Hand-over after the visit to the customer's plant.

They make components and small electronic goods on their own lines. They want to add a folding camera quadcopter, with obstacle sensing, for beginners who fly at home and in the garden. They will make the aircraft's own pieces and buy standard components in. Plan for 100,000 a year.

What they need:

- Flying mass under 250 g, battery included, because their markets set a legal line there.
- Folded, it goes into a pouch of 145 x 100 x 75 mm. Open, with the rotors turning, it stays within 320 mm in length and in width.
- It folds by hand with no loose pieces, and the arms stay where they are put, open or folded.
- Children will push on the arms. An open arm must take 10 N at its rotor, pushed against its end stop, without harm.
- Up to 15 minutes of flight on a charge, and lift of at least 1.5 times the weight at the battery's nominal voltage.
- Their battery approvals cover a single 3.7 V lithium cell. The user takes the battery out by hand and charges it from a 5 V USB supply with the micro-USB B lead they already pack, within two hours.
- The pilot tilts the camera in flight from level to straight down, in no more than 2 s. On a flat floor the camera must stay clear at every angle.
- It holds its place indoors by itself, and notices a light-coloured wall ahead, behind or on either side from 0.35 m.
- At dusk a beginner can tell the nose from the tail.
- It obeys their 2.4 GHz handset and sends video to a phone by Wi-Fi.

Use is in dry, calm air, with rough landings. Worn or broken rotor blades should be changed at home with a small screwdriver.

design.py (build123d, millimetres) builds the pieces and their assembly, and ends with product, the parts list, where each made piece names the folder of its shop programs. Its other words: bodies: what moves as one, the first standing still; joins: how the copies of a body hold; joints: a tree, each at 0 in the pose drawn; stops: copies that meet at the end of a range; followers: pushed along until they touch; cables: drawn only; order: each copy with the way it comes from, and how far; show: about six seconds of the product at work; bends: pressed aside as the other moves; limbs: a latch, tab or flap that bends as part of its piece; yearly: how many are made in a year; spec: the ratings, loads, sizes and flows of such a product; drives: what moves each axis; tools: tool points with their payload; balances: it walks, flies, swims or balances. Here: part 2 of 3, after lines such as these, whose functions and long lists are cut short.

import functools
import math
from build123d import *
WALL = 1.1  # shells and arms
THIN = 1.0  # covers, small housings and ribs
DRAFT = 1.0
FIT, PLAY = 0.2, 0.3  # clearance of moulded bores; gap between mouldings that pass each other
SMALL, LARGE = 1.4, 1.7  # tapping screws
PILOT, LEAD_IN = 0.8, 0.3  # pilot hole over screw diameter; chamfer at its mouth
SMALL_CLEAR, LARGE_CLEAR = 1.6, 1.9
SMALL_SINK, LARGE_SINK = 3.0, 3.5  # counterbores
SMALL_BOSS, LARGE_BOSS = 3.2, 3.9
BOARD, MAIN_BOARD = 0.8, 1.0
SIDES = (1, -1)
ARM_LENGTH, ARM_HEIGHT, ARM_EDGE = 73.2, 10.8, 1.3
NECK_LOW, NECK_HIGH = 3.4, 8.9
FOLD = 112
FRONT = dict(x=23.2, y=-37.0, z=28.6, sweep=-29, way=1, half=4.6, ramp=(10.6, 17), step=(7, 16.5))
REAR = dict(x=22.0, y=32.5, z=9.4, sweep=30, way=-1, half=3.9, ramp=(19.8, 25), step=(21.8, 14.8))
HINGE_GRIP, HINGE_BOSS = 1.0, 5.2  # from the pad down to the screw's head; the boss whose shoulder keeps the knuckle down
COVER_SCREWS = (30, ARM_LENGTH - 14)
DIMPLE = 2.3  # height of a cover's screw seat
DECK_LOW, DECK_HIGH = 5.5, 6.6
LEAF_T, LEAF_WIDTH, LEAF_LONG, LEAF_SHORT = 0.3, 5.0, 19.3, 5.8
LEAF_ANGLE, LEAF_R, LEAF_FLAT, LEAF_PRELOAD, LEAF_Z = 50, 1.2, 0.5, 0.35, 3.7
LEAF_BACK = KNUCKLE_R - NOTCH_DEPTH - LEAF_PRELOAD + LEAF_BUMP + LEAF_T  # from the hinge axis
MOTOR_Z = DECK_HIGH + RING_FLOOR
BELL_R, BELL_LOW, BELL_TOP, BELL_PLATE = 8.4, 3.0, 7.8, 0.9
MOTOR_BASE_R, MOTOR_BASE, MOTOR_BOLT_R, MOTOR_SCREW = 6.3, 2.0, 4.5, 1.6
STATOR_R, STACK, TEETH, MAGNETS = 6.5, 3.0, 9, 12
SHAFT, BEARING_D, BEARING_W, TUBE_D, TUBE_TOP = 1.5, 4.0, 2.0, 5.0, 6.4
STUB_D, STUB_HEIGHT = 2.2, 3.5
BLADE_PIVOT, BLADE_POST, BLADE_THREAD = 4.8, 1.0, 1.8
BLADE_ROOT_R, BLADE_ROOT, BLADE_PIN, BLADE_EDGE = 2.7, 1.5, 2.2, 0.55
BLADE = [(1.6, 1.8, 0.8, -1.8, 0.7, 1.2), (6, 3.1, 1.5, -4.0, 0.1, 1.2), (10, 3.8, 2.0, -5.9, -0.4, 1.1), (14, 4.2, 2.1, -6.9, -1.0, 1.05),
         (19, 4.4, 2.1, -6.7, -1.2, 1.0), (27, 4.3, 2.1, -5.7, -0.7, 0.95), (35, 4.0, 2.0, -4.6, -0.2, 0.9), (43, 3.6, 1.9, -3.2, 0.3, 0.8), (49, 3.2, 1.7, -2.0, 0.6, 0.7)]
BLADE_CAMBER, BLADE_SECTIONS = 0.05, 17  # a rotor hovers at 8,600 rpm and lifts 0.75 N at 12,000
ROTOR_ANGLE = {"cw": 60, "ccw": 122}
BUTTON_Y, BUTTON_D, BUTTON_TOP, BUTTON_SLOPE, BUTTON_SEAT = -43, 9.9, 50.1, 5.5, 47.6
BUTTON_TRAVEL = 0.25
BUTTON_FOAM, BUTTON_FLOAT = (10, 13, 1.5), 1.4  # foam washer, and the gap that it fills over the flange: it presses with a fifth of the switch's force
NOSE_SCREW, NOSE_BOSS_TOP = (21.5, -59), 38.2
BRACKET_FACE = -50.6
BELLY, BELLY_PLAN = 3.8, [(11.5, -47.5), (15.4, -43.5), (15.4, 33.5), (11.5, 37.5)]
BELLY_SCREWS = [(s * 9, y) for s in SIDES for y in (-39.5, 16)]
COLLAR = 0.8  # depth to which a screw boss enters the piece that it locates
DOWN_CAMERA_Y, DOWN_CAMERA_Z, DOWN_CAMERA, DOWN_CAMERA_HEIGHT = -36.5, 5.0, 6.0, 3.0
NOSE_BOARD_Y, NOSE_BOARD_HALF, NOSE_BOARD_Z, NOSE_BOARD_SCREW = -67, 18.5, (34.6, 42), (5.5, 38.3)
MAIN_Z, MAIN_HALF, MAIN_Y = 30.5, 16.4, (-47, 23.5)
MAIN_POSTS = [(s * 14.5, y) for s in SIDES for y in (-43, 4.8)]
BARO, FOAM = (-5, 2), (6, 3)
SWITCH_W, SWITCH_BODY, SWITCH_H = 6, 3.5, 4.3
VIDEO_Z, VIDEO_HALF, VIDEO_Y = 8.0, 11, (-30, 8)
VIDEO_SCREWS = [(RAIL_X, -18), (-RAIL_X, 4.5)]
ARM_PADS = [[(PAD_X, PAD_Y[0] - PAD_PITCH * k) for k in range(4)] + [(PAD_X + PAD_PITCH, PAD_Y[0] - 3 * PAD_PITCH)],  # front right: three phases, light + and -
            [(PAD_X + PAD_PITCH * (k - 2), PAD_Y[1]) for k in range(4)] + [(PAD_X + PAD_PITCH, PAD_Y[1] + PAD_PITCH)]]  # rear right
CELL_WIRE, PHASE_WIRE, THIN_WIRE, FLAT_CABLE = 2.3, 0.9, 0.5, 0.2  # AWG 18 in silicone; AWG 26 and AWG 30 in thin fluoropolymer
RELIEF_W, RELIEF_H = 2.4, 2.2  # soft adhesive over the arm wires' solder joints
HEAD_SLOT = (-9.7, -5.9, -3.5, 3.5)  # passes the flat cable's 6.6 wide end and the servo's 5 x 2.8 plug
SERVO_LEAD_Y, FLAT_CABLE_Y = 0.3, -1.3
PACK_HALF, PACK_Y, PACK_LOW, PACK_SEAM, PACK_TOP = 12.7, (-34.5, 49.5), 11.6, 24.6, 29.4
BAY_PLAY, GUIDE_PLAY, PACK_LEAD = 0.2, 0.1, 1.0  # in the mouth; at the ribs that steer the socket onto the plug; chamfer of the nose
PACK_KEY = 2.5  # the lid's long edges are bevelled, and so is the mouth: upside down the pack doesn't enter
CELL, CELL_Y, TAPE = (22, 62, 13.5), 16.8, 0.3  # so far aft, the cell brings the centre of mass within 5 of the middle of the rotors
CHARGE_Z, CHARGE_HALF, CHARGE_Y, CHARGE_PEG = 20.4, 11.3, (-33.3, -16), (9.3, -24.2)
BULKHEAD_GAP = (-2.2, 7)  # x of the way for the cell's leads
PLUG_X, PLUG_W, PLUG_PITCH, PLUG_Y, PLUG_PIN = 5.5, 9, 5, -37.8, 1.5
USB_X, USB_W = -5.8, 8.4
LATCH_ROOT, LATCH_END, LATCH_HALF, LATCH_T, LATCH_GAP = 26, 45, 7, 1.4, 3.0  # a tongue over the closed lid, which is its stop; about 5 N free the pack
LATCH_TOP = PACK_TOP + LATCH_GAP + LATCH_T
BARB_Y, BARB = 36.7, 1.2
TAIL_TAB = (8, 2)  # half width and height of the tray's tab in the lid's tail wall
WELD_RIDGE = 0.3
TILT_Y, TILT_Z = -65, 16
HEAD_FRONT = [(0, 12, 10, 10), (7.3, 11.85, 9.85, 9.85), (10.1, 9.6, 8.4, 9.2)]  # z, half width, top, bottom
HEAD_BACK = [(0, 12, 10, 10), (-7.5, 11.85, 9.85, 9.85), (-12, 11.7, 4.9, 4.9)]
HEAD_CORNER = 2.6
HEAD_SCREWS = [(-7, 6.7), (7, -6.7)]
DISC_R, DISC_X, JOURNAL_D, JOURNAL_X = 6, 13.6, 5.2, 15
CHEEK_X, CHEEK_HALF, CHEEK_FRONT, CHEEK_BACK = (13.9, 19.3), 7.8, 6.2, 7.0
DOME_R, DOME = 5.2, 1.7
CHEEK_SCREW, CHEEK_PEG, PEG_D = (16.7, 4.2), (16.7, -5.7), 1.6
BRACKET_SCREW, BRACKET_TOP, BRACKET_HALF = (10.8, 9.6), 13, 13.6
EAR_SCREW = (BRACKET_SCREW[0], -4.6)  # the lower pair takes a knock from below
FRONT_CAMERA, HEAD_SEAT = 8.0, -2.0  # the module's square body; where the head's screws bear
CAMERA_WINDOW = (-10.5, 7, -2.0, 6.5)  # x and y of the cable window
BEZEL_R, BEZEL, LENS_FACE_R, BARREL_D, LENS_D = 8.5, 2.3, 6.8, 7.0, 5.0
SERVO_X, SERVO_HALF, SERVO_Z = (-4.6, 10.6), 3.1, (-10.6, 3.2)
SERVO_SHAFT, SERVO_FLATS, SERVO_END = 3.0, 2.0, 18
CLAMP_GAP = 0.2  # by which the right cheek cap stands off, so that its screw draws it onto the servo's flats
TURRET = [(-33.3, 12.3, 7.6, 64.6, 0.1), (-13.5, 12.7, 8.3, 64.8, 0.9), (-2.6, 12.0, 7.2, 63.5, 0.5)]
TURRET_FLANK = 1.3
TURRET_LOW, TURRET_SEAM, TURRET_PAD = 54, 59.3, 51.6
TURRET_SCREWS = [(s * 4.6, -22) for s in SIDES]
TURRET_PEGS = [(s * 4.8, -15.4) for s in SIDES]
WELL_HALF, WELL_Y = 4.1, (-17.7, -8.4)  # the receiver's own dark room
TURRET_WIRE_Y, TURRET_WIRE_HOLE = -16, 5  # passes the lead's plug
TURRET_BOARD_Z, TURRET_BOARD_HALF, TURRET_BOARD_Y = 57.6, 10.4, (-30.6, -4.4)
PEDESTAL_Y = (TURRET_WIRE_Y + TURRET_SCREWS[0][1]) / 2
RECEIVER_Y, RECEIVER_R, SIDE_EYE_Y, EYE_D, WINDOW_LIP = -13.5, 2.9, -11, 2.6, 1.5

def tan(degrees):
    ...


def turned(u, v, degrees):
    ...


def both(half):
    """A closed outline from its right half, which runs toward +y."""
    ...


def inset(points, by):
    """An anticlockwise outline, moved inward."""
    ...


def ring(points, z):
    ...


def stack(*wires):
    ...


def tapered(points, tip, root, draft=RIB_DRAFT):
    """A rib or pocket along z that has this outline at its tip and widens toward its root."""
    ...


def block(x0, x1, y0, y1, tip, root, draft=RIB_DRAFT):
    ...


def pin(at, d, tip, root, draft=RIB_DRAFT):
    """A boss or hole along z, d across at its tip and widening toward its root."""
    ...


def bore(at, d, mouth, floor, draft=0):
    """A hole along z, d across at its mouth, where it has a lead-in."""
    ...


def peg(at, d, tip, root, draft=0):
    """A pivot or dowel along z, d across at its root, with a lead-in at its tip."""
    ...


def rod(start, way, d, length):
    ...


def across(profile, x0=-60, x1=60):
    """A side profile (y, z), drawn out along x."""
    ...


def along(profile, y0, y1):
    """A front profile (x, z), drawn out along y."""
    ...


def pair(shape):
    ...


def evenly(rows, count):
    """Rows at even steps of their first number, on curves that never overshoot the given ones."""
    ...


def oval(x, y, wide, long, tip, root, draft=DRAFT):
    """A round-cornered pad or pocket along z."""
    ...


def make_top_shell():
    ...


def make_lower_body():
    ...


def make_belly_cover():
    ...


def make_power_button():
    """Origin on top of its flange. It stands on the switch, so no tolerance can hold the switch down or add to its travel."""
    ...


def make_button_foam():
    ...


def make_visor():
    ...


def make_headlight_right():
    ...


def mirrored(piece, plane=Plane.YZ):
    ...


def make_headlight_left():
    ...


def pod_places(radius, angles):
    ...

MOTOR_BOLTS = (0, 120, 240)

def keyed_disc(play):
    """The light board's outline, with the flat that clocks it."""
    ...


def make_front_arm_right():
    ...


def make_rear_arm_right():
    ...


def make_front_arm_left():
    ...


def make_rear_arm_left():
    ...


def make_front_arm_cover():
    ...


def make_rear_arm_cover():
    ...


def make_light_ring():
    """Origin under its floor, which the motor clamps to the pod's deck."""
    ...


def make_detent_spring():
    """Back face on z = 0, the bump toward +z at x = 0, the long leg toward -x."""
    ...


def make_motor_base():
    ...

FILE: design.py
def make_motor_stator():
    with BuildPart() as stator:
        with BuildSketch(Plane.XY.offset(BELL_LOW)):
            Circle(STATOR_R)
            Circle(STATOR_R - 0.5, mode=Mode.SUBTRACT)
            with PolarLocations(STATOR_R, TEETH, 180 / TEETH):
                Rectangle(2, 1, mode=Mode.SUBTRACT)
            with PolarLocations(4.4, TEETH):
                Rectangle(3.6, 1)
            Circle(TUBE_D / 2 + 0.7)
            Circle(TUBE_D / 2, mode=Mode.SUBTRACT)
        extrude(amount=STACK)
        with Locations((0, 0, BELL_LOW + STACK / 2)), PolarLocations(4.6, TEETH):  # coils
            with BuildPart(mode=Mode.PRIVATE) as coil:
                Box(2.4, 2.2, STACK + 0.8)
                fillet(coil.edges().filter_by(Axis.X), 0.7)
            add(coil.part)
    return stator.part


def make_motor_bearing():  # 681X
    with BuildPart() as bearing:
        add(pin((0, 0), BEARING_D, 0, BEARING_W, 0))
        Hole(SHAFT / 2 + 0.015)
    return bearing.part


def make_motor_bell():
    under, post = BELL_TOP - BELL_PLATE, BELL_TOP + BLADE_POST
    with BuildPart() as bell:
        add(pin((0, 0), 2 * BELL_R, BELL_LOW, BELL_TOP, 0))
        chamfer(bell.edges().sort_by(Axis.Z)[-1], 0.5)
        add(pin((0, 0), 2 * BELL_R - 1.2, 0, under, 0), mode=Mode.SUBTRACT)
        with BuildSketch(Plane.XY.offset(BELL_LOW)):  # magnets
            with PolarLocations(STATOR_R + 0.85, MAGNETS):
                Rectangle(1.2, 3)
        extrude(amount=STACK)
        with BuildSketch(Plane.XY.offset(under)) as vents:  # four vents between a cross of spokes
            Circle(BELL_R - 1.2)
            Rectangle(2 * BELL_R, 3.6, mode=Mode.SUBTRACT)
            Rectangle(3.4, 2 * BELL_R, mode=Mode.SUBTRACT)
            fillet(vents.vertices(), 0.9)
            with Locations(*[(0, s * r) for s in SIDES for r in (4.3, 6.4)]):  # balancing holes
                Circle(0.55)
        extrude(amount=BELL_PLATE, mode=Mode.SUBTRACT)
        add([pin((s * BLADE_PIVOT, 0), 3.4, BELL_TOP - 0.5, post, 0) for s in SIDES])
        add([pin((s * BLADE_PIVOT, 0), MOTOR_SCREW, under - 0.2, post + 1, 0) for s in SIDES], mode=Mode.SUBTRACT)
        add([pin((0, 0), STUB_D, TUBE_TOP + 0.03, BELL_TOP + STUB_HEIGHT, 0), pin((0, 0), SHAFT, -0.9, under, 0), pin((0, 0), 2.8, -0.35, -0.05, 0)])  # stub, shaft and clip
        chamfer(bell.faces().sort_by(Axis.Z)[-1].edges(), 0.25)
    return bell.part


def camber_line(row, past=0.0):
    """Leading edge, middle and trailing edge of a blade section."""
    x, lead_y, lead_z, trail_y, trail_z, _ = row
    lead, trail = Vector(x, lead_y, lead_z), Vector(x, trail_y, trail_z)
    way = (lead - trail).normalized() * past
    return lead + way, (lead + trail) / 2 + Vector(0, 0, BLADE_CAMBER * (lead_y - trail_y) * min(1, x / 10)), trail - way


def blade_section(row):
    lead, middle, trail = camber_line(row)
    edge, half = Vector(0, 0, max(BLADE_EDGE, 1.2 - 0.1 * row[0]) / 2), Vector(0, 0, row[5] / 2)
    return Wire([Edge.make_three_point_arc(lead + edge, middle + half, trail + edge), Edge.make_line(trail + edge, trail - edge),
                 Edge.make_three_point_arc(trail - edge, middle - half, lead - edge), Edge.make_line(lead - edge, lead + edge)])


@functools.cache
def make_blade_ccw():
    with BuildPart() as blade:
        add(Solid.make_loft([blade_section(row) for row in evenly(BLADE, BLADE_SECTIONS)]))
        add(pin((0, 0), 2 * BLADE_ROOT_R, 0, BLADE_ROOT, 0))
        Hole((BLADE_PIN + FIT) / 2)
    return blade.part


def make_blade_cw():
    return mirrored(make_blade_ccw(), Plane.XZ)


# ---------------------------------------------------------------- camera

def head_outline(z, half, top, bottom, wall):
    c = HEAD_CORNER
    return ring(inset(both([(half - c, -bottom), (half, c - bottom), (half, top - c), (half - c, top)]), wall), z)


def head_form(rows, wall):
    way = math.copysign(1, rows[-1][0])
    return stack(*(head_outline(z - way * wall * shift, *size, wall * share) for (z, *size), shift, share in zip(rows, (1, 0.35, 1.15 if way < 0 else 1), (1.03, 1.03, 1))))


def trunnions(way):
    """Half discs and half journals on both sides of a head half."""
    with BuildPart(mode=Mode.PRIVATE) as hub:
        with BuildSketch():
            Polygon((11.4, 0), (JOURNAL_X, 0), (JOURNAL_X, JOURNAL_D / 2), (DISC_X, JOURNAL_D / 2), (DISC_X - 0.15, DISC_R), (11.4, DISC_R), align=None)
        revolve(axis=Axis.X, revolution_arc=180)
    return pair(hub.part.solid() if way > 0 else hub.part.solid().mirror(Plane.XY))


def shaft_bore():
    return rod((10, 0, 0), (1, 0, 0), SERVO_SHAFT + PLAY, 25)


def make_camera_front():
    face = HEAD_FRONT[-1][0]
    inside = head_form(HEAD_FRONT, THIN / 2)
    with BuildPart() as front:
        add(head_form(HEAD_FRONT, 0))
        add(head_form(HEAD_FRONT, THIN), mode=Mode.SUBTRACT)
        add(trunnions(1))
        for x, y in HEAD_SCREWS:
            add([pin((x, y), SMALL_BOSS, 0, face) & inside, block(x - THIN / 2, x + THIN / 2, y, 1.6 * y, 0.5, face) & inside])
            add(peg((x, y), SMALL_BOSS, -COLLAR, 0.3))  # locates the back
            add(bore((x, y), SMALL * PILOT, -COLLAR, 5), mode=Mode.SUBTRACT)
        near = (FRONT_CAMERA + FIT / 2) / 2
        corner = [(near, 2.6), (near + WALL, 2.6), (near + WALL, near + WALL), (2.6, near + WALL), (2.6, near), (near, near)]
        with PolarLocations(0, 4):  # four corners of a square pocket keep the camera's horizon level
            add(tapered(corner, SERVO_Z[1] + 1.3, face - THIN / 2, 0.55).cut(block(-near - 0.05, near + 0.05, -near - 0.05, near + 0.05, face, 0, 0.55)))
        add(block(7, 7 + THIN, -3, 3, SERVO_Z[1] + FIT, face) & inside)  # backs the servo
        add([shaft_bore(), pin((0, 0), BARREL_D + 2 * (FIT + THIN), face - 1.2, face + 1, 0)], mode=Mode.SUBTRACT)
    return front.part


def make_camera_back():
    back = HEAD_BACK[-1][0]
    inside = head_form(HEAD_BACK, THIN / 2)
    with BuildPart() as rear:
        add(head_form(HEAD_BACK, 0))
        add(head_form(HEAD_BACK, THIN), mode=Mode.SUBTRACT)
        add(trunnions(-1))
        for x in (SERVO_X[0] + 2, SERVO_X[0] + 6.5):  # the servo's cradle
            add(block(x, x + 1.2, -11, 11, -2, back) & inside)
        add(block(SERVO_X[0], SERVO_X[1] + FIT, -SERVO_HALF - FIT / 2, SERVO_HALF + FIT / 2, SERVO_Z[0], 0, 0.55), mode=Mode.SUBTRACT)
        add(block(SERVO_X[0] - FIT - THIN, SERVO_X[0] - FIT, -1, 2.5, -5, back) & inside)
        for at in HEAD_SCREWS:
            add(pin(at, SMALL_SINK + 2.1, 0, back) & inside)
            add([pin(at, SMALL_SINK, HEAD_SEAT, back - 1), pin(at, SMALL_CLEAR, HEAD_SEAT - 1, 1, 0), pin(at, SMALL_BOSS + FIT / 2, -COLLAR - 0.05, 1, 0)], mode=Mode.SUBTRACT)
        add([shaft_bore(), block(*HEAD_SLOT, back - 1, back + 2.5, 0)], mode=Mode.SUBTRACT)  # cable slot
    return rear.part


def cheek(depth, radius):
    """Half of the right cheek with its dome, from the split plane forward (depth > 0) or back."""
    with BuildPart(mode=Mode.PRIVATE) as half:
        with BuildSketch(Plane.YZ.offset(CHEEK_X[0] - 0.5)) as side:
            top = CHEEK_HALF - abs(depth) * tan(2)
            Polygon((-CHEEK_HALF, 0), (CHEEK_HALF, 0), (top, abs(depth)), (-top, abs(depth)), align=None)
            fillet(side.vertices().group_by(Axis.Y)[-1], radius)
        extrude(amount=7)
        lean = 8 * tan(DRAFT)
        add(along([(CHEEK_X[0], 0), (CHEEK_X[1], 0), (CHEEK_X[1] - lean, 8), (CHEEK_X[0] + math.copysign(lean, depth), 8)], -9, 9), mode=Mode.INTERSECT)
        with BuildSketch():
            with BuildLine():
                Polyline((CHEEK_X[1] + DOME, 0), (CHEEK_X[1] - 0.3, 0), (CHEEK_X[1] - 0.3, DOME_R + 0.2))
                TangentArc((CHEEK_X[1] + DOME, 0), (CHEEK_X[1] - 0.3, DOME_R + 0.2), tangent=(0, 1))
            make_face()
        revolve(axis=Axis.X, revolution_arc=180)
    return half.part.solid() if depth > 0 else half.part.solid().mirror(Plane.XY)


def cheek_seats(way):
    """The trunnion's bore, and a pocket with a rib on which one of the servo's flats lies."""
    half, rib = (SERVO_SHAFT + FIT) / 2, (JOURNAL_X + SERVO_END + PLAY) / 2
    pocket = block(JOURNAL_X, SERVO_END + PLAY, -half, half, way * 4.5, -way).cut(block(rib - 0.6, rib + 0.6, -3, 3, way * SERVO_FLATS / 2, way * 5))
    return [rod((1, 0, 0), (1, 0, 0), JOURNAL_D + PLAY, JOURNAL_X + PLAY - 1), pocket.solid()]


def build_cheek_cap(gap):
    with BuildPart() as cap:
        add(cheek(CHEEK_FRONT, 3.8))
        if gap:  # it bears on a heel beyond the screw, and on the flat
            split(bisect_by=Plane.XY.offset(gap))
            add(block(CHEEK_X[0] + 0.6, CHEEK_X[1] - 0.6, CHEEK_HALF - 1.7, CHEEK_HALF - 0.5, 0, 1))
        add(cheek_seats(1), mode=Mode.SUBTRACT)
        add([pin(CHEEK_SCREW, SMALL_SINK, 2.6, CHEEK_FRONT + 1), pin(CHEEK_SCREW, SMALL_CLEAR, -1, 4, 0)], mode=Mode.SUBTRACT)
        add(pin(CHEEK_PEG, PEG_D + FIT, 2.5, -1), mode=Mode.SUBTRACT)  # takes the bracket's peg
    return cap.part


def make_cheek_cap_right():
    return build_cheek_cap(CLAMP_GAP)


def make_cheek_cap_left():
    return mirrored(build_cheek_cap(0))


def between_prongs():
    front = TILT_Y - BRACKET_FACE + THIN
    x = lambda z: CHEEK_X[0] + z * tan(DRAFT)
    return along([(-x(front), front), (x(front), front), (x(1), 1), (-x(1), 1)], -30, 30)


def make_camera_bracket():
    back = TILT_Y - BRACKET_FACE
    x0, x1, low, high = CAMERA_WINDOW
    with BuildPart() as bracket:
        add(block(-17.2, 17.2, -3.2, 7.2, back, -3, DRAFT))  # struts and bridge
        add(between_prongs(), mode=Mode.SUBTRACT)
        add(pair(cheek(-CHEEK_BACK, 5.8)))
        # flange, and gussets that tie it to the struts beside the head
        add(block(-BRACKET_HALF + 0.15, BRACKET_HALF - 0.15, high, BRACKET_TOP - 0.1, back + 1.6, back))
        x, foot = EAR_SCREW[0] - 2, EAR_SCREW[1] - SMALL_BOSS / 2
        add(pair(block(x, BRACKET_HALF - 0.3, foot + 0.1, -3, back + THIN, back)))  # ears of the lower screws
        slope = across([(foot, back), (BRACKET_TOP, back), (BRACKET_TOP - 0.1, back + 2), (3, back + 7.5), (-2.9, back + 7.5), (foot + 0.05, back + 2)])
        for outer, bottom, top in ((BRACKET_HALF - 0.1, foot - 1, BRACKET_TOP + 1), (CHEEK_X[0] + 0.3, -3, 7)):
            add(pair((block(BRACKET_HALF - 1.15, outer, bottom, top, back + 8, back) & slope).solid()))
        add(pair(pin(EAR_SCREW, SMALL_CLEAR, back - 1, back + 2, 0)), mode=Mode.SUBTRACT)
        add(pair(pin(BRACKET_SCREW, SMALL_BOSS, back + 3.6, back + 0.5)) + pair(pin(CHEEK_PEG, PEG_D, 1.8, -0.5)))
        add(pair(bore(BRACKET_SCREW, SMALL * PILOT, back, back + 4)) + pair(bore(CHEEK_SCREW, SMALL * PILOT, 0, -4.2)), mode=Mode.SUBTRACT)
        add([s for seat in cheek_seats(-1) for s in pair(seat)], mode=Mode.SUBTRACT)
        add(pair(block(14.9, 16.1, -2, 6, -6, back - 1)) + pair(block(15.6, 18, -4.3, -2.9, -4.2, 1)), mode=Mode.SUBTRACT)  # struts and cheeks cored
        add(block(x0, x1, low + 0.2, high - 0.4, back - 1, back + 2, 0), mode=Mode.SUBTRACT)
    return bracket.part


def make_lens_bezel():
    """Origin on the head's face."""
    with BuildPart() as bezel:
        with BuildSketch(Plane.XZ):
            bore, spigot = (BARREL_D + FIT) / 2, (BARREL_D + FIT) / 2 + THIN
            Polygon((bore, -THIN), (spigot, -THIN), (spigot, 0), (BEZEL_R, 0), (BEZEL_R - 0.1, 1.4), (BEZEL_R - 0.7, 1.5), (BEZEL_R - 0.9, BEZEL),
                    (LENS_FACE_R + FIT / 2, BEZEL), (LENS_FACE_R + FIT / 2, BEZEL - 1.1), (bore, BEZEL - 1.1), align=None)
        revolve(axis=Axis.Z)
        with BuildSketch():  # knurl
            with PolarLocations(BEZEL_R + 0.9, 36, 5):
                Circle(1.05)
        extrude(amount=BEZEL, mode=Mode.SUBTRACT)
    return bezel.part


def make_lens_face():
    with BuildPart() as face:
        with BuildSketch(Plane.XZ):
            hole = LENS_D / 2 + 0.1
            Polygon((hole, 0), (LENS_FACE_R, 0), (LENS_FACE_R, 1.15), (LENS_FACE_R - 0.7, 1.15), (LENS_FACE_R - 0.9, 0.95), (hole + 1.2, 0.95), (hole + 1, 1.25), (hole, 1.25), align=None)
        revolve(axis=Axis.Z)
    return face.part


def make_front_camera():
    seat = HEAD_FRONT[-1][0] + BEZEL - 1.1
    with BuildPart() as module:
        half = FRONT_CAMERA / 2
        add([block(-half, half, -half, half, SERVO_Z[1] + 0.8, SERVO_Z[1] + 3.8, 0), pin((0, 0), BARREL_D, SERVO_Z[1] + 3, seat, 0), pin((0, 0), LENS_D, seat - 1, seat + 1.2, 0)])
        fillet(module.faces().sort_by(Axis.Z)[-1].edges(), 1)
    return module.part


def make_down_camera():
    with BuildPart() as module:
        Box(DOWN_CAMERA, DOWN_CAMERA, DOWN_CAMERA_HEIGHT, align=(Align.CENTER, Align.CENTER, Align.MIN))
        add(pin((0, 0), 4, -0.7, 0, 0))
    return module.part


def make_servo_case():
    with BuildPart() as case:
        add(block(*SERVO_X, -SERVO_HALF, SERVO_HALF, *SERVO_Z, 0))
        fillet(case.edges().filter_by(Axis.X), 0.6)
        add(rod((SERVO_X[1] - 3, 0, 0), (1, 0, 0), SERVO_SHAFT + 0.06, 4), mode=Mode.SUBTRACT)
    return case.part


def make_servo_output():
    with BuildPart() as output:
        add(rod((SERVO_X[1] - 2.95, 0, 0), (1, 0, 0), SERVO_SHAFT, SERVO_END - SERVO_X[1] + 2.95))
        add([block(JOURNAL_X, SERVO_END + 1, -3, 3, s * SERVO_FLATS / 2, s * 3, 0) for s in SIDES], mode=Mode.SUBTRACT)
    return output.part


# ---------------------------------------------------------------- turret

def turret_edges(y, half, flat, top, flank, wall, way):
    """The upper (way 1) or lower half of a section, from the right seam to the left."""
    z = (top if way > 0 else TURRET_LOW) - way * wall
    seam, crown = Vector(half - wall, y, TURRET_SEAM), Vector(flat - 0.3 * wall, y, z - flank * (way > 0))
    side = [Edge.make_bezier(seam, seam + Vector(-0.12, 0, 0.53 * (crown.Z - TURRET_SEAM)), crown + Vector(0.55 * (seam.X - crown.X), 0, -0.25 * way), crown)]
    edge = Vector(crown.X - TURRET_FLANK, y, z) if way > 0 else crown
    side += [Edge.make_line(crown, edge)] if way > 0 else []
    return [*side, Edge.make_line(edge, (-edge.X, y, z)), *(e.mirror(Plane.YZ) for e in reversed(side))]


def turret_form(way, wall, front=0.0, back=0.0):
    """Half of the turret's body, set in by wall all round and by front and back at its ends."""
    wires = [Wire(turret_edges(*row, wall, way) + [Edge.make_line((wall - row[1], row[0], TURRET_SEAM), (row[1] - wall, row[0], TURRET_SEAM))]) for row in TURRET]
    y0, y1, z = TURRET[0][0] + front + 0.02, TURRET[-1][0] - back - 0.02, TURRET_SEAM + 7 * way
    return stack(*wires) & across([(y0, TURRET_SEAM), (y1, TURRET_SEAM), (y1 - 7 * tan(4), z), (y0 + 7 * tan(DRAFT), z)])


def window_outline(by, y0, y1):
    row = (y0, *TURRET[0][1:])
    return Solid.extrude(Face(Wire(turret_edges(*row, by, 1) + turret_edges(*row, by, -1))), (0, y1 - y0, 0))


def turret_eyes():
    """Openings for the side and rear emitters, on the seam."""
    return [rod((-30, SIDE_EYE_Y, TURRET_SEAM), (1, 0, 0), EYE_D, 60), rod((0, TURRET[-1][0] - 2.5, TURRET_SEAM), (0, 1, 0), EYE_D, 20)]


def turret_half(way):
    nose = TURRET[0][0]
    with BuildPart(mode=Mode.PRIVATE) as half:
        add(turret_form(way, 0))
        add(pair((rod((TURRET[1][1] - 2, SIDE_EYE_Y, TURRET_SEAM), (1, 0, 0), EYE_D + 2.4, 2.9) & block(0, 20, -30, 0, TURRET_SEAM, TURRET_SEAM + 5 * way, 0)).solid()))
        add(turret_form(way, WALL, THIN, WALL), mode=Mode.SUBTRACT)
        add(window_outline(WINDOW_LIP, nose - 1, nose + 1.5), mode=Mode.SUBTRACT)
        add(turret_eyes(), mode=Mode.SUBTRACT)
    return half.part


def make_turret_base():
    with BuildPart() as base:
        add(turret_half(-1))
        add(oval(0, PEDESTAL_Y, 14.6, 14.6, TURRET_PAD, TURRET_LOW + 0.5, 2))
        add(oval(0, PEDESTAL_Y, 12.6, 12.6, TURRET_PAD + THIN, TURRET_LOW + 1.5, 2), mode=Mode.SUBTRACT)
        add([pin(at, LARGE_BOSS + 0.2, TURRET_BOARD_Z, TURRET_PAD + 0.5) for at in TURRET_SCREWS])
        add([peg(at, PEG_D, TURRET_PAD - 1.2, TURRET_PAD + 0.5) for at in TURRET_PEGS])
        add(pair(block(5, 5 + THIN, TURRET_BOARD_Y[1] - 3, TURRET_BOARD_Y[1] + 0.6, TURRET_BOARD_Z, TURRET_LOW + 0.5)))
        add([pin(at, LARGE_CLEAR, 50, 60, 0) for at in TURRET_SCREWS] + [pin((0, TURRET_WIRE_Y), TURRET_WIRE_HOLE, 50, 56, 0)], mode=Mode.SUBTRACT)
    return base.part


def make_turret_lid():
    top, y = TURRET[1][3], TURRET[0][0] + 2.3
    with BuildPart() as lid:
        add(turret_half(1))
        add([pin(at, LARGE_BOSS, TURRET_BOARD_Z + BOARD, top - 0.6) for at in TURRET_SCREWS])
        add(pair(block(5, 5 + THIN, y + 0.05, y + 2.5, TURRET_SEAM + 1, top - 0.7)))  # backs the window
        # walls down to the board give the receiver and each emitter a room of its own; their ends enter the base and locate the lid
        room, foot = turret_form(1, WALL / 2, THIN, WALL / 2).fuse(turret_form(-1, WALL + FIT / 2, THIN, WALL + FIT / 2)), TURRET_BOARD_Z + BOARD + 0.05
        walls = [block(-15, 15, y0, y0 + WALL, foot, top) for y0 in (WELL_Y[0] - WALL, WELL_Y[1])] + pair(block(WELL_HALF, WELL_HALF + WALL, WELL_Y[0] - WALL / 2, 0, foot, top))
        add([(wall & room).solid() for wall in walls])
        add([bore(at, LARGE * PILOT, TURRET_BOARD_Z + BOARD, top - 1.2) for at in TURRET_SCREWS] + [pin((0, RECEIVER_Y), 2 * RECEIVER_R + FIT, top - 2, top + 1, 0)], mode=Mode.SUBTRACT)
    return lid.part


def make_turret_window():
    nose = TURRET[0][0]
    with BuildPart() as window:
        add([window_outline(WINDOW_LIP + FIT / 2, nose + 0.3, nose + 1.3), window_outline(WALL + FIT / 2, nose + 1.2, nose + 2.25)])
        add(rod((0, nose - 0.3, TURRET_SEAM), (0, 1, 0), EYE_D + 2.2, 1))
        add(rod((0, nose - 1, TURRET_SEAM), (0, 1, 0), EYE_D + 0.6, 5), mode=Mode.SUBTRACT)
    return window.part


def make_receiver_dome():
    """Origin on the lid's top. A silvered 45 degree cone hangs in it, and turns level echoes from all round down onto the receiver"""
    r, seat, cone = RECEIVER_R, -1.55, 1.3
    with BuildPart() as dome:
        with BuildSketch(Plane.XZ):
            with BuildLine():
                Polyline((r, 0), (r, seat), (r + 0.6, seat), (r + 0.6, seat - 1), (r - 1, seat - 1), (r - 1.05, 0))
                RadiusArc((r - 1.05, 0), (cone, cone - 0.2), -2)
                Polyline((cone, cone - 0.2), (0.2, 0), (0, 0), (0, r - 0.4))
                TangentArc((0, r - 0.4), (r, 0), tangent=(1, 0))
            make_face()
        revolve(axis=Axis.Z)
    return dome.part


# ---------------------------------------------------------------- battery

def pack_form(far, wall):
    """The case from its seam to the height far, set in by wall."""
    way = math.copysign(1, far - PACK_SEAM)
    with BuildPart(mode=Mode.PRIVATE) as form:
        with BuildSketch(Plane((0, sum(PACK_Y) / 2, PACK_SEAM), x_dir=(1, 0, 0), z_dir=(0, 0, way))):
            RectangleRounded(2 * (PACK_HALF - wall), PACK_Y[1] - PACK_Y[0] - 2 * wall, 1.6 - wall)
        extrude(amount=abs(far - PACK_SEAM) - wall, taper=0.55)
        bevels = [Plane((0, PACK_Y[0] + PACK_LEAD, far), z_dir=(0, -1, way))] + [Plane((s * (PACK_HALF - PACK_KEY), 0, far), z_dir=(s, 0, 1)) for s in SIDES if way > 0]
        for bevel in bevels:
            split(bisect_by=bevel.offset(-wall), keep=Keep.BOTTOM)
    return form.part


def pack_notches(reach):
    """Openings in the front wall for the power socket and the micro-USB B socket."""
    return [block(x - wide / 2, x + wide / 2, PACK_Y[0] - reach, PACK_Y[0] + 1.6, CHARGE_Z + BOARD - 0.1, PACK_SEAM + 1, 3) for x, wide in ((PLUG_X, PLUG_W + 0.2), (USB_X, USB_W))]


def make_battery_tray():
    floor, nose = PACK_LOW + THIN, PACK_Y[0]
    with BuildPart() as tray:
        add(pack_form(PACK_LOW, 0))
        add(pack_form(PACK_LOW, THIN), mode=Mode.SUBTRACT)
        add(pack_notches(1), mode=Mode.SUBTRACT)
        add(pair(pin(CHARGE_PEG, 2.4, CHARGE_Z, floor - 0.3)) + pair(pin(CHARGE_PEG, 1.3, CHARGE_Z + BOARD + 1.2, CHARGE_Z - 0.3, 0)))
        add(block(-THIN / 2, THIN / 2, nose + 0.6, nose + 2.2, CHARGE_Z, floor - 0.3))
        for x0, x1 in ((-PACK_HALF, BULKHEAD_GAP[0]), (BULKHEAD_GAP[1], PACK_HALF)):  # bulkhead: it takes the push on both sockets from the board's edge, and the cell's in a crash
            add(block(x0, x1, CHARGE_Y[1] + 0.05, CHARGE_Y[1] + 0.05 + THIN, PACK_SEAM, floor - 0.3, 0.55) & pack_form(PACK_LOW, THIN / 2))
        half, high = TAIL_TAB
        add(block(-half, half, PACK_Y[1] - THIN + 0.03, PACK_Y[1] - 0.03, PACK_SEAM + high, PACK_SEAM - 0.1))  # locates the lid's tail
        for x in range(-9, 10, 3):  # grip ribs
            add(block(x - 0.5, x + 0.5, PACK_Y[1] - 0.6, PACK_Y[1] + 0.5, PACK_LOW + 2, PACK_SEAM))
    return tray.part


def under_latch():
    """The gap between the lid and its tongue, formed by a slide from the tail."""
    floor = lambda y: PACK_TOP + (PACK_Y[1] - 1 - y) * tan(1.2)
    roof = lambda y: LATCH_TOP - LATCH_T + (y - LATCH_ROOT) * tan(0.6)
    far, corner = PACK_Y[1] + 20, 0.6
    return across([(LATCH_ROOT, floor(LATCH_ROOT) + corner), (LATCH_ROOT + corner, floor(LATCH_ROOT + corner)), (far, floor(far)),
                   (far, roof(far)), (LATCH_ROOT + corner, roof(LATCH_ROOT + corner)), (LATCH_ROOT, roof(LATCH_ROOT) - corner)], -LATCH_HALF, LATCH_HALF)


def make_battery_lid():
    """Closed over the cell, with 2 of room for it to swell."""
    under, tail = PACK_TOP - THIN, PACK_Y[1]
    with BuildPart() as lid:
        add(pack_form(PACK_TOP, 0))
        add(pack_form(PACK_TOP, THIN), mode=Mode.SUBTRACT)
        half, high = TAIL_TAB
        add(block(-half - FIT / 2, half + FIT / 2, tail - 1.5, tail + 1, PACK_SEAM + high + FIT / 2, PACK_SEAM - 1), mode=Mode.SUBTRACT)
        with BuildSketch(Plane.YZ):  # sprung tongue on a short riser, with a barb on a 20 degree ramp and a thumb ridge
            top, foot = LATCH_TOP, PACK_TOP - THIN / 2
            Polygon((LATCH_ROOT - 2.2, foot), (tail - 0.6, foot), (tail - 0.6, PACK_TOP), (LATCH_END, PACK_TOP + 1), (LATCH_END - 0.1, top + 0.6), (LATCH_END - 1.2, top + 0.6), (LATCH_END - 2, top),
                    (BARB_Y, top), (BARB_Y, top + BARB), (BARB_Y - 0.5, top + BARB), (BARB_Y - 0.5 - BARB / tan(20), top), (LATCH_ROOT - 0.8, top), (LATCH_ROOT - 1.7, top - 1), align=None)
        extrude(amount=LATCH_HALF, both=True)
        add(under_latch(), mode=Mode.SUBTRACT)
        x = PACK_HALF - THIN / 2  # energy directors, which the weld melts into the tray's rim
        add(pair(along([(x - WELD_RIDGE, PACK_SEAM), (x, PACK_SEAM - WELD_RIDGE), (x + WELD_RIDGE, PACK_SEAM)], PACK_Y[0] + 2, tail - 2)))
        add(pair((pin(CHARGE_PEG, 3.4, CHARGE_Z + BOARD + 0.03, under + 0.3) & pack_form(PACK_TOP, THIN / 2)).solid()))  # hold the charge board down, and locate the lid on the tray's pegs
        add(pair(bore(CHARGE_PEG, 1.3 + FIT, CHARGE_Z + BOARD + 0.03, CHARGE_Z + BOARD + 4)), mode=Mode.SUBTRACT)
    return lid.part


def make_cell():
    with BuildPart() as cell:
        Box(*CELL, align=(Align.CENTER, Align.CENTER, Align.MIN))
        fillet(cell.edges().filter_by(Axis.Y), 2)
    return cell.part


def make_cell_tape():
    with BuildPart() as tape:
        Box(CELL[0] - 6, CELL[1] - 22, TAPE, align=(Align.CENTER, Align.CENTER, Align.MIN))
    return tape.part


def blade_contacts(play):
    z = CHARGE_Z + BOARD + 1.7
    return [block(x - 0.3 - play, x + 0.3 + play, PLUG_Y, PACK_Y[0] + 4 + 10 * play, z - 1.1 - play, z + 1.1 + play, 0) for x in (PLUG_X - PLUG_PITCH / 2, PLUG_X + PLUG_PITCH / 2)]


def make_battery_socket():
    with BuildPart() as socket:
        add(block(PLUG_X - PLUG_W / 2, PLUG_X + PLUG_W / 2, PACK_Y[0], PACK_Y[0] + 6, CHARGE_Z + BOARD, PACK_SEAM - 0.05, 0))
        add(blade_contacts(0.02), mode=Mode.SUBTRACT)
        for contact in blade_contacts(0):  # funnels
            mouth = Plane((contact.center().X, PACK_Y[0], contact.center().Z), x_dir=(1, 0, 0), z_dir=(0, 1, 0))
            add(mouth * stack(ring(both([(0.9, -1.5), (0.9, 1.5)]), 0), ring(both([(0.3, -1.1), (0.3, 1.1)]), 0.9)), mode=Mode.SUBTRACT)
    return socket.part


def make_battery_plug():
    with BuildPart() as plug:
        add(block(PLUG_X - PLUG_W / 2, PLUG_X + PLUG_W / 2, PLUG_Y - 3, PLUG_Y + 3, CHARGE_Z + 0.4, MAIN_Z, 0))
        add(blade_contacts(0))
        add([pin((PLUG_X + s * PLUG_PITCH / 2, PLUG_Y), PLUG_PIN, MAIN_Z - 1, MAIN_Z + MAIN_BOARD + 0.8, 0) for s in SIDES])
    return plug.part


# ---------------------------------------------------------------- boards and small parts

def bare_board(half, y0, y1, thickness, holes, corner=1.5):
    with BuildPart() as board:
        with BuildSketch():
            with Locations((0, (y0 + y1) / 2)):
                RectangleRounded(2 * half, y1 - y0, corner)
            for at, d in holes:
                with Locations(at):
                    Circle(d / 2, mode=Mode.SUBTRACT)
        extrude(amount=thickness)
    return board.part

MAIN_HOLES = [(at, SMALL_CLEAR) for at in MAIN_POSTS]
VIDEO_HOLES = [((-x, y), SMALL_CLEAR) for x, y in VIDEO_SCREWS]  # it lies face down
NOSE_HOLES = [((s * NOSE_BOARD_SCREW[0], NOSE_BOARD_SCREW[1]), SMALL_CLEAR) for s in SIDES]
TURRET_HOLES = [(at, LARGE_CLEAR) for at in TURRET_SCREWS]
CHARGE_HOLES = [((s * CHARGE_PEG[0], CHARGE_PEG[1]), 1.5) for s in SIDES]


def make_main_board():
    return bare_board(MAIN_HALF, *MAIN_Y, MAIN_BOARD, MAIN_HOLES + [((PLUG_X + s * PLUG_PITCH / 2, PLUG_Y), PLUG_PIN + 0.2) for s in SIDES], 2)


def make_video_board():
    return bare_board(VIDEO_HALF, *VIDEO_Y, BOARD, VIDEO_HOLES)


def make_nose_board():
    return bare_board(NOSE_BOARD_HALF, *NOSE_BOARD_Z, BOARD, NOSE_HOLES)


def make_turret_board():
    return bare_board(TURRET_BOARD_HALF, *TURRET_BOARD_Y, BOARD, TURRET_HOLES)


def make_charge_board():
    return bare_board(CHARGE_HALF, *CHARGE_Y, BOARD, CHARGE_HOLES, 1)


def make_arm_light_board():
    with BuildPart() as board:
        extrude(keyed_disc(0), amount=BOARD)
    return board.part


def make_barometer_foam():
    with BuildPart() as foam:
        Box(FOAM[0], FOAM[0], FOAM[1], align=(Align.CENTER, Align.CENTER, Align.MIN))
    return foam.part


def build_relief(pads):
    """A bead of soft adhesive over a row of solder joints, as it sets round the wires. Origin at half its height."""
    with BuildPart() as bead:
        with BuildSketch():
            for a, b in ((pads[0], pads[3]), pads[3:]):
                SlotCenterPoint((Vector(a) + Vector(b)) / 2, a, RELIEF_W)
            for k, at in enumerate(pads):
                with Locations(at):
                    Circle((PHASE_WIRE if k < 3 else THIN_WIRE) / 2 + 0.02, mode=Mode.SUBTRACT)
        extrude(amount=RELIEF_H / 2, both=True)
    return bead.part


def make_front_strain_relief():
    return build_relief(ARM_PADS[0])


def make_rear_strain_relief():
    return build_relief(ARM_PADS[1])


def make_camera_strain_relief():
    """Soft adhesive that fills the head's slot round the servo's lead and the flat cable."""
    x0, x1, y0, y1 = HEAD_SLOT
    back = HEAD_BACK[-1][0]
    with BuildPart() as bead:
        add(block(x0, x1, y0, y1, back, back + 1.15, 0))
        with BuildSketch(Plane(((x0 + x1) / 2, 0, back))):
            with Locations((0, SERVO_LEAD_Y)):
                SlotCenterToCenter(1.2, THIN_WIRE + 0.04)
            with Locations((0, FLAT_CABLE_Y)):
                Rectangle(3.2, FLAT_CABLE + 0.04)
        extrude(amount=2, mode=Mode.SUBTRACT)
    return bead.part


def make_switch_body():
    with BuildPart() as body:
        Box(SWITCH_W, SWITCH_W, SWITCH_BODY, align=(Align.CENTER, Align.CENTER, Align.MIN))
        with Locations((0, 0, 0.15)), GridLocations(7, 4.5, 2, 2):
            Box(2, 0.7, 0.3)
        add(pin((0, 0), 3.6, SWITCH_BODY - 0.8 - BUTTON_TRAVEL, SWITCH_H, 0), mode=Mode.SUBTRACT)
    return body.part


def make_switch_plunger():
    with BuildPart() as plunger:
        add(pin((0, 0), 3.5, SWITCH_BODY - 0.8, SWITCH_H, 0))
    return plunger.part


def screw(shank, head_d, head_h):
    """A cross-recess pan head on a shank given as (radius, z) from under the head to the tip."""
    with BuildPart() as bolt:
        with BuildSketch(Plane.XZ):
            Polygon((0, head_h), (0, shank[-1][1]), *reversed(shank), (head_d / 2, 0), (head_d / 2, 0.55 * head_h), (0.36 * head_d, head_h), align=None)
        revolve(axis=Axis.Z)
        with BuildSketch(Plane.XY.offset(head_h)):
            Rectangle(0.55 * head_d, 0.13 * head_d)
            Rectangle(0.13 * head_d, 0.55 * head_d)
        extrude(amount=-0.6 * head_h, mode=Mode.SUBTRACT)
    return bolt.part


def make_tapping_screw(d, length):
    return screw([(d / 2, 0), (d / 2, 0.8 * d - length), (0.1 * d, -length)], 1.9 * d, 0.83 * d)


def make_motor_screw():
    return screw([(MOTOR_SCREW / 2, 0), (MOTOR_SCREW / 2, -3.8), (0.6, -4)], 3.2, 1.3)


def make_blade_screw():
    """Its shoulder seats on the bell's post and leaves the blade free to swing."""
    grip = BLADE_ROOT + FIT
    return screw([(BLADE_PIN / 2, 0), (BLADE_PIN / 2, -grip), (MOTOR_SCREW / 2, -grip), (MOTOR_SCREW / 2, 0.1 - grip - BLADE_THREAD), (0.7, -grip - BLADE_THREAD)], 4.2, 0.9)


# ---------------------------------------------------------------- places

CORNERS = [("front right", FRONT, 1, "cw"), ("front left", FRONT, -1, "ccw"), ("rear right", REAR, 1, "ccw"), ("rear left", REAR, -1, "cw")]
ARMS = [Pos(s * a["x"], a["y"], a["z"]) * Rot(0, 0, a["sweep"] if s > 0 else 180 - a["sweep"]) for _, a, s, _ in CORNERS]
PODS = [arm * Pos(ARM_LENGTH, 0, 0) for arm in ARMS]
MOTORS = [pod * Pos(0, 0, MOTOR_Z) for pod in PODS]
BELLS = [Pos(motor.position) * Rot(0, 0, ROTOR_ANGLE[corner[3]]) for motor, corner in zip(MOTORS, CORNERS)]
BLADES = [[bell * Rot(0, 0, half) * Pos(BLADE_PIVOT, 0, BELL_TOP + BLADE_POST + FIT / 2) for half in (0, 180)] for bell in BELLS]
LEAVES = [Location(Plane((s * (a["x"] - LEAF_BACK), a["y"], a["z"] + LEAF_Z + LEAF_WIDTH / 2), x_dir=(0, 1, 0), z_dir=(s, 0, 0))) for _, a, s, _ in CORNERS]
CAMERA = Pos(0, TILT_Y, TILT_Z) * Rot(90, 0, 0)
MAIN_TOP = MAIN_Z + MAIN_BOARD
BUTTON = Pos(0, BUTTON_Y, BUTTON_SEAT - BUTTON_FLOAT)
RELIEFS = [Pos(0, 0, MAIN_TOP + RELIEF_H / 2) * Rot(0, turn, 0) for turn in (0, 180)]
FLIP = Rot(180, 0, 0)

if __name__ == "__main__":
    small = {length: make_tapping_screw(SMALL, length) for length in (4, 5, 6)}
    nose_screw, hinge_screw, turret_screw = (make_tapping_screw(LARGE, length) for length in (6, 10, 14))
    motor_screw, blade_screw = make_motor_screw(), make_blade_screw()
    base, stator, bearing, bell = make_motor_base(), make_motor_stator(), make_motor_bearing(), make_motor_bell()
    front_cover, rear_cover, light_ring, light_board = make_front_arm_cover(), make_rear_arm_cover(), make_light_ring(), make_arm_light_board()
    blade_cw, blade_ccw, leaf = make_blade_cw(), make_blade_ccw(), make_detent_spring()
    front_relief, rear_relief = make_front_strain_relief(), make_rear_strain_relief()
    assembly = Compound(children=[
        Location() * make_lower_body(),  # Lower body-1
        Location() * make_top_shell(),  # Top shell-1
        Location() * make_belly_cover(),  # Belly cover-1
        Location() * make_visor(),  # Visor-1
        Location() * make_headlight_right(),  # Headlight right-1
        Location() * make_headlight_left(),  # Headlight left-1
        BUTTON * make_power_button(),  # Power button-1
        BUTTON * make_button_foam(),  # Button foam-1
        ARMS[0] * make_front_arm_right(),  # Front arm right-1
        ARMS[1] * make_front_arm_left(),  # Front arm left-1
        ARMS[2] * make_rear_arm_right(),  # Rear arm right-1
        ARMS[3] * make_rear_arm_left(),  # Rear arm left-1
        *[arm * front_cover for arm in ARMS[:2]],  # Front arm cover
        *[arm * rear_cover for arm in ARMS[2:]],  # Rear arm cover
        *[place * leaf for place in LEAVES],  # Detent spring
        *[pod * Pos(0, 0, DECK_HIGH) * light_ring for pod in PODS],  # Light ring
        *[pod * Pos(0, 0, THIN) * light_board for pod in PODS],  # Arm light board
        *[motor * base for motor in MOTORS],  # Motor base
        *[motor * stator for motor in MOTORS],  # Motor stator
        *[motor * Pos(0, 0, z) * bearing for motor in MOTORS for z in (0, TUBE_TOP - BEARING_W)],  # Motor bearing
        *[place * bell for place in BELLS],  # Motor bell
        *[place * blade_cw for place in BLADES[0] + BLADES[3]],  # Blade CW
        *[place * blade_ccw for place in BLADES[1] + BLADES[2]],  # Blade CCW
        CAMERA * make_camera_bracket(),  # Camera bracket-1
        CAMERA * make_cheek_cap_right(),  # Cheek cap right-1
        CAMERA * make_cheek_cap_left(),  # Cheek cap left-1
        CAMERA * make_camera_front(),  # Camera front-1
        CAMERA * make_camera_back(),  # Camera back-1
        CAMERA * Pos(0, 0, HEAD_FRONT[-1][0]) * make_lens_bezel(),  # Lens bezel-1
        CAMERA * Pos(0, 0, HEAD_FRONT[-1][0] + BEZEL - 1.1) * make_lens_face(),  # Lens face-1
        CAMERA * make_front_camera(),  # Front camera-1
        CAMERA * make_servo_case(),  # Servo case-1
        CAMERA * make_servo_output(),  # Servo output-1
        Pos(0, DOWN_CAMERA_Y, DOWN_CAMERA_Z) * make_down_camera(),  # Down camera-1
        Location() * make_turret_base(),  # Turret base-1
        Location() * make_turret_lid(),  # Turret lid-1
        Location() * make_turret_window(),  # Turret window-1
        Pos(0, RECEIVER_Y, TURRET[1][3]) * make_receiver_dome(),  # Receiver dome-1
        Pos(0, 0, TURRET_BOARD_Z) * make_turret_board(),  # Turret board-1
        Pos(0, 0, MAIN_Z) * make_main_board(),  # Main board-1
        Pos(0, BUTTON_Y, MAIN_TOP) * make_switch_body(),  # Switch body-1
        Pos(0, BUTTON_Y, MAIN_TOP) * make_switch_plunger(),  # Switch plunger-1
        Pos(*BARO, MAIN_TOP) * make_barometer_foam(),  # Barometer foam-1
        *[place * front_relief for place in RELIEFS],  # Front strain relief
        *[place * rear_relief for place in RELIEFS],  # Rear strain relief
        CAMERA * make_camera_strain_relief(),  # Camera strain relief-1
        Location() * make_battery_plug(),  # Battery plug-1
        Pos(0, 0, VIDEO_Z) * Rot(0, 180, 0) * make_video_board(),  # Video board-1
        Pos(0, NOSE_BOARD_Y + BOARD, 0) * Rot(90, 0, 0) * make_nose_board(),  # Nose board-1
        Location() * make_battery_tray(),  # Battery tray-1
        Location() * make_battery_lid(),  # Battery lid-1
        Pos(0, CELL_Y, PACK_LOW + THIN) * make_cell_tape(),  # Cell tape-1
        Pos(0, CELL_Y, PACK_LOW + THIN + TAPE) * make_cell(),  # Cell-1
        Pos(0, 0, CHARGE_Z) * make_charge_board(),  # Charge board-1
        Location() * make_battery_socket(),  # Battery socket-1
        *[arm * Pos(0, 0, NECK_LOW - HINGE_GRIP) * FLIP * hinge_screw for arm in ARMS],  # Hinge screw
        *[arm * Pos(*at, DECK_LOW) * FLIP * motor_screw for arm in ARMS for at in pod_places(MOTOR_BOLT_R, MOTOR_BOLTS)],  # Motor screw
        *[place * Pos(0, 0, BLADE_ROOT + FIT / 2) * blade_screw for rotor in BLADES for place in rotor],  # Blade screw
        *[arm * Pos(u, 0, DIMPLE - THIN) * FLIP * small[5] for arm in ARMS for u in COVER_SCREWS],  # Cover screw
        *[Pos(s * NOSE_SCREW[0], NOSE_SCREW[1], NOSE_BOSS_TOP - 1.3) * FLIP * nose_screw for s in SIDES],  # Nose screw
        *[Pos(*at, TURRET_PAD - 2.6) * FLIP * turret_screw for at in TURRET_SCREWS],  # Turret screw
        *[Pos(*at, BELLY + DIMPLE - THIN) * FLIP * small[5] for at in BELLY_SCREWS],  # Belly screw
        *[Pos(*at, MAIN_TOP) * small[5] for at in MAIN_POSTS],  # Main board screw
        *[Pos(*at, VIDEO_Z - BOARD) * FLIP * small[4] for at in VIDEO_SCREWS],  # Video board screw
        *[Pos(*at[:1], NOSE_BOARD_Y + BOARD, at[1]) * Rot(-90, 0, 0) * small[5] for at, _ in NOSE_HOLES],  # Nose board screw
        *[CAMERA * Pos(s * BRACKET_SCREW[0], BRACKET_SCREW[1], TILT_Y - BRACKET_FACE - 1.5) * FLIP * small[5] for s in SIDES],  # Bracket screw
        *[CAMERA * Pos(s * EAR_SCREW[0], EAR_SCREW[1], TILT_Y - BRACKET_FACE + THIN) * small[5] for s in SIDES],  # Bracket screw
        *[CAMERA * Pos(*at, HEAD_SEAT) * FLIP * small[5] for at in HEAD_SCREWS],  # Head screw
        *[CAMERA * Pos(s * CHEEK_SCREW[0], CHEEK_SCREW[1], 2.6) * small[6] for s in SIDES],  # Cheek screw
    ])

ORANGE, DARK, BLACK, SILVER, SMOKED = "#f28a12 plastic", "#3a3a3c plastic", "#1c1c1e plastic", "#d4d4d6 paint", "#6e504c plastic"
MOULDED = {
    "Top shell": ("ABS", ORANGE), "Power button": ("ABS", ORANGE), "Lower body": ("ABS", DARK), "Belly cover": ("ABS", DARK), "Visor": ("ABS", DARK),
    "Headlight right": ("PC", "white plastic"), "Headlight left": ("PC", "white plastic"), "Light ring": ("PC", "#e4efe6 plastic"),
    **{f"{end} arm {kind}": ("PC-ABS", DARK) for end in ("Front", "Rear") for kind in ("right", "left", "cover")},
    "Blade CW": ("PA6", "#4a4a4c plastic"), "Blade CCW": ("PA6", "#4a4a4c plastic"),
    "Camera bracket": ("ABS", DARK), "Cheek cap right": ("ABS", DARK), "Cheek cap left": ("ABS", DARK),
    "Camera front": ("ABS", SILVER), "Camera back": ("ABS", SILVER), "Lens bezel": ("ABS", SILVER), "Lens face": ("ABS", BLACK),
    "Turret base": ("ABS", "#525254 plastic"), "Turret lid": ("ABS", "#525254 plastic"), "Turret window": ("PC", SMOKED), "Receiver dome": ("PC", DARK),
    "Battery tray": ("ABS", DARK), "Battery lid": ("ABS", DARK)}
BOARDS = ["Main board", "Video board", "Nose board", "Turret board", "Charge board", "Arm light board"]
SCREWS = {"Hinge screw": "1.7x10", "Cover screw": "1.4x5", "Nose screw": "1.7x6", "Turret screw": "1.7x14", "Belly screw": "1.4x5", "Main board screw": "1.4x5", "Video board screw": "1.4x4",
          "Nose board screw": "1.4x5", "Bracket screw": "1.4x5", "Head screw": "1.4x5", "Cheek screw": "1.4x6"}
MOTOR = "brushless outrunner motor 1303, 5000 KV, 0.2 ohm, 3.7 V, 4 A, shaft 1.5"
SERVO = "micro servo 2 g, 15 x 6.2 x 14, 3.7 V, plastic gears 250:1, 0.015 N m"
SWITCH = "tactile switch 6 x 6 x 4.3, surface mount, 1.6 N"


def folder(name):
    return name.lower().replace(" ", "_")


def thread(male, d, pitch, at, z0, z1):
    return {"male": male, "d": d, "pitch": pitch, "from": [*at, z0], "to": [*at, z1]}


def bought(name, material, finish, grams, **more):
    return {"bought": name, "material": material, "finish": finish, "grams": grams, **more}


pieces = {
    **{name: {"folder": folder(name), "material": material, "finish": finish} for name, (material, finish) in MOULDED.items()},
    **{name: {"folder": folder(name), "material": "FR4", "finish": "green plastic"} for name in BOARDS},
    "Detent spring": {"folder": "detent_spring", "material": "stainless spring steel 301", "finish": "stainless steel", "flexible": True},
    "Barometer foam": {"folder": "barometer_foam", "material": "foam", "finish": "black foam"},
    **{name: {"bought": f"TAPPING {size}", "finish": "blackened steel"} for name, size in SCREWS.items()},
    "Motor screw": bought("pan head screw M1.6 x 4 to ISO 7045, with nylon locking patch", "steel", "blackened steel", 0.13, threads=[thread(True, MOTOR_SCREW, 0.35, (0, 0), 0, -4)]),  # a dry patch, since it passes the PC ring and the PC-ABS deck
    "Button foam": bought("self-adhesive soft foam washer 10 x 13 x 1.5", "foam", "black foam", 0.01),
    **{f"{place} strain relief": bought(f"soft polyurethane adhesive, {place.lower()} bead", "polyurethane rubber", "white rubber", grams) for place, grams in (("Front", 0.07), ("Rear", 0.07), ("Camera", 0.03))},  # sold in a tube, drawn as it sets
    "Blade screw": bought("propeller shoulder screw M1.6 x 1.8, shoulder 2.2 x 1.7, cross recess, thread-locked", "steel", "blackened steel", 0.15,
                          threads=[thread(True, MOTOR_SCREW, 0.35, (0, 0), -BLADE_ROOT - FIT, -BLADE_ROOT - FIT - BLADE_THREAD)]),
    "Motor base": bought(MOTOR, "aluminium", "aluminium", 0.5, threads=[thread(False, MOTOR_SCREW, 0.35, turned(MOTOR_BOLT_R, 0, a), 0, MOTOR_BASE) for a in MOTOR_BOLTS]),
    "Motor stator": bought(MOTOR, "copper on silicon steel", "copper", 2.3),
    "Motor bearing": bought(MOTOR, "bearing steel", "steel", 0.12),
    "Motor bell": bought(MOTOR, "aluminium and steel", "polished aluminium", 2.6,
                         threads=[thread(False, MOTOR_SCREW, 0.35, (s * BLADE_PIVOT, 0), BELL_TOP + BLADE_POST, BELL_TOP - BELL_PLATE) for s in SIDES]),
    "Servo case": bought(SERVO, "ABS", "blue plastic", 1.9),
    "Servo output": bought(SERVO, "acetal", "white plastic", 0.1),
    "Front camera": bought("camera module with 120 deg lens and flat cable, 2.8 V", "plastic and glass", "#8a8d92 plastic", 0.8),
    "Down camera": bought("optical flow camera module with flat cable, 2.8 V", "plastic and glass", "black plastic", 0.3),
    "Switch body": bought(SWITCH, "PA6", "black plastic", 0.25),
    "Switch plunger": bought(SWITCH, "acetal", "grey plastic", 0.025),
    "Cell": bought("lithium polymer pouch cell 132262, 3.7 V, 2000 mAh, 10 C, with 20 A protection board and 100k thermistor", "foil pouch, lithium polymer", "silver foil", 38),
    "Cell tape": bought("double-sided foam tape 16 x 40 x 0.3", "foam", "white foam", 0.05),
    "Battery socket": bought("two-pole blade battery socket, 5 mm pitch, 20 A", "PA6 and brass", "black plastic", 0.4),
    "Battery plug": bought("two-pole blade battery plug, 5 mm pitch, 20 A", "PA6 and brass", "black plastic", 0.9),
}


# ---------------------------------------------------------------- mechanism

def copies(name, *numbers):
    return [f"{name}-{n}" for n in numbers]


def ones(*names):
    return [f"{name}-1" for name in names]


def spot(place, *local):
    return [round(v, 3) for v in (place * Pos(*local)).position]


BLADE_SWING, LATCH_SWING, PACK_TRAVEL, TILT = (-130, 133), 7.0, 78, 90
BLADE_SPLAY = 6  # folded blades point to the hinge, and this far away from the body
bodies, joints, stops, drives, arm_groups, parked = {"frame": ones("Lower body")}, [], [], [], [], {}
for i, (corner, arm, side, hand) in reversed(list(enumerate(CORNERS))):  # the rear arms fold first
    n, end = i + 1, corner.split()[0]
    link, rotor, fold = f"{corner} arm", f"{corner} rotor", f"{corner} fold"
    beam_copy, cover = f"{end.title()} arm {corner.split()[1]}-1", f"{end.title()} arm cover-{i % 2 + 1}"
    motor = [f"Motor base-{n}", f"Motor stator-{n}", *copies("Motor bearing", 2 * n - 1, 2 * n)]
    motor_screws, cover_screws = copies("Motor screw", 3 * n - 2, 3 * n - 1, 3 * n), copies("Cover screw", 2 * n - 1, 2 * n)
    bodies[link] = [beam_copy, cover, f"Light ring-{n}", f"Arm light board-{n}", *motor, *motor_screws, *cover_screws]
    bodies[rotor] = [f"Motor bell-{n}", *copies("Blade screw", 2 * n - 1, 2 * n)]
    spin = [0, 0, 1 if hand == "ccw" else -1]
    inward = (arm["sweep"] if side > 0 else 180 - arm["sweep"]) + 180 + side * arm["way"] * BLADE_SPLAY
    parked[corner] = {f"{corner} blade {k + 1}": (spin[2] * (inward - ROTOR_ANGLE[hand] - 180 * k) + 180) % 360 - 180 for k in (0, 1)}
    behind = corner.replace("front", "rear")
    first = parked[corner] | ({f"{behind} fold": FOLD} | parked[behind] if arm is FRONT else {})
    joints.append({"name": fold, "type": "hinge", "on": "frame", "moves": link, "at": spot(ARMS[i], 0, 0, (NECK_LOW + NECK_HIGH) / 2), "axis": [0, 0, side * arm["way"]],
                   "range": [0, FOLD], "after": first, "holds_by": [f"Detent spring-{n}", beam_copy], "lifted": arm is FRONT})
    stops += [{"joint": fold, "at": angle, "between": [beam_copy, "Lower body-1"]} for angle in (0, FOLD)]
    joints.append({"name": rotor, "type": "hinge", "on": link, "moves": rotor, "at": spot(MOTORS[i], 0, 0, BELL_LOW), "axis": spin})
    drives.append({"joint": rotor, "by": [f"Motor stator-{n}", f"Motor bell-{n}"], "rated": 0.004, "peak": 0.007, "speed": 72000})
    for k in (0, 1):
        blade, copy = f"{corner} blade {k + 1}", f"Blade {hand.upper()}-{2 * (i // 2) + k + 1}"
        bodies[blade] = [copy]
        joints.append({"name": blade, "type": "hinge", "on": rotor, "moves": blade, "at": spot(BLADES[i][k], 0, 0, BLADE_ROOT / 2), "axis": spin, "range": list(BLADE_SWING), "holds_by": "load"})
        stops += [{"joint": blade, "at": angle, "between": [copy, f"Motor bell-{n}"]} for angle in BLADE_SWING]
    arm_groups.append({"group": link, "steps": [
        {"put": [beam_copy]}, {"put": [f"Light ring-{n}"], "from": [0, 0, 1], "travel": 10}, {"put": [*motor, f"Motor bell-{n}"], "from": [0, 0, 1], "travel": 12},
        {"put": motor_screws, "from": [0, 0, -1], "travel": 14}, {"put": [f"Arm light board-{n}"], "from": [0, 0, -1], "travel": 8},
        {"put": [cover], "from": [0, 0, -1], "travel": 10}, {"put": cover_screws, "from": [0, 0, -1], "travel": 40}]})

HEAD = ones("Camera front", "Camera back", "Lens bezel", "Lens face", "Front camera", "Servo case", "Camera strain relief") + copies("Head screw", 1, 2)
PACK = ones("Battery tray", "Battery lid", "Cell tape", "Cell", "Charge board", "Battery socket")
bodies |= {"head": HEAD, "pack": PACK, "button": ones("Power button", "Button foam"), "plunger": ones("Switch plunger")}
joints += [
    {"name": "tilt", "type": "hinge", "on": "frame", "moves": "head", "at": [0, TILT_Y, TILT_Z], "axis": [1, 0, 0], "range": [0, TILT]},
    {"name": "battery", "type": "slide", "on": "frame", "moves": "pack", "at": [0, PACK_Y[1], PACK_SEAM], "axis": [0, 1, 0], "range": [0, PACK_TRAVEL], "comes_out": True,
     "after": {"latch": LATCH_SWING}, "holds_by": ones("Battery lid", "Top shell")},
    {"name": "power", "type": "slide", "on": "frame", "moves": "button", "at": [0, BUTTON_Y, BUTTON_TOP], "axis": [0, 0, -1], "range": [0, BUTTON_TRAVEL], "holds_by": "hand"},  # a finger presses it; the switch's own spring lifts it again
    {"name": "contact", "type": "slide", "on": "frame", "moves": "plunger", "at": [0, BUTTON_Y, MAIN_TOP + SWITCH_H], "axis": [0, 0, -1], "range": [0, BUTTON_TRAVEL]}]
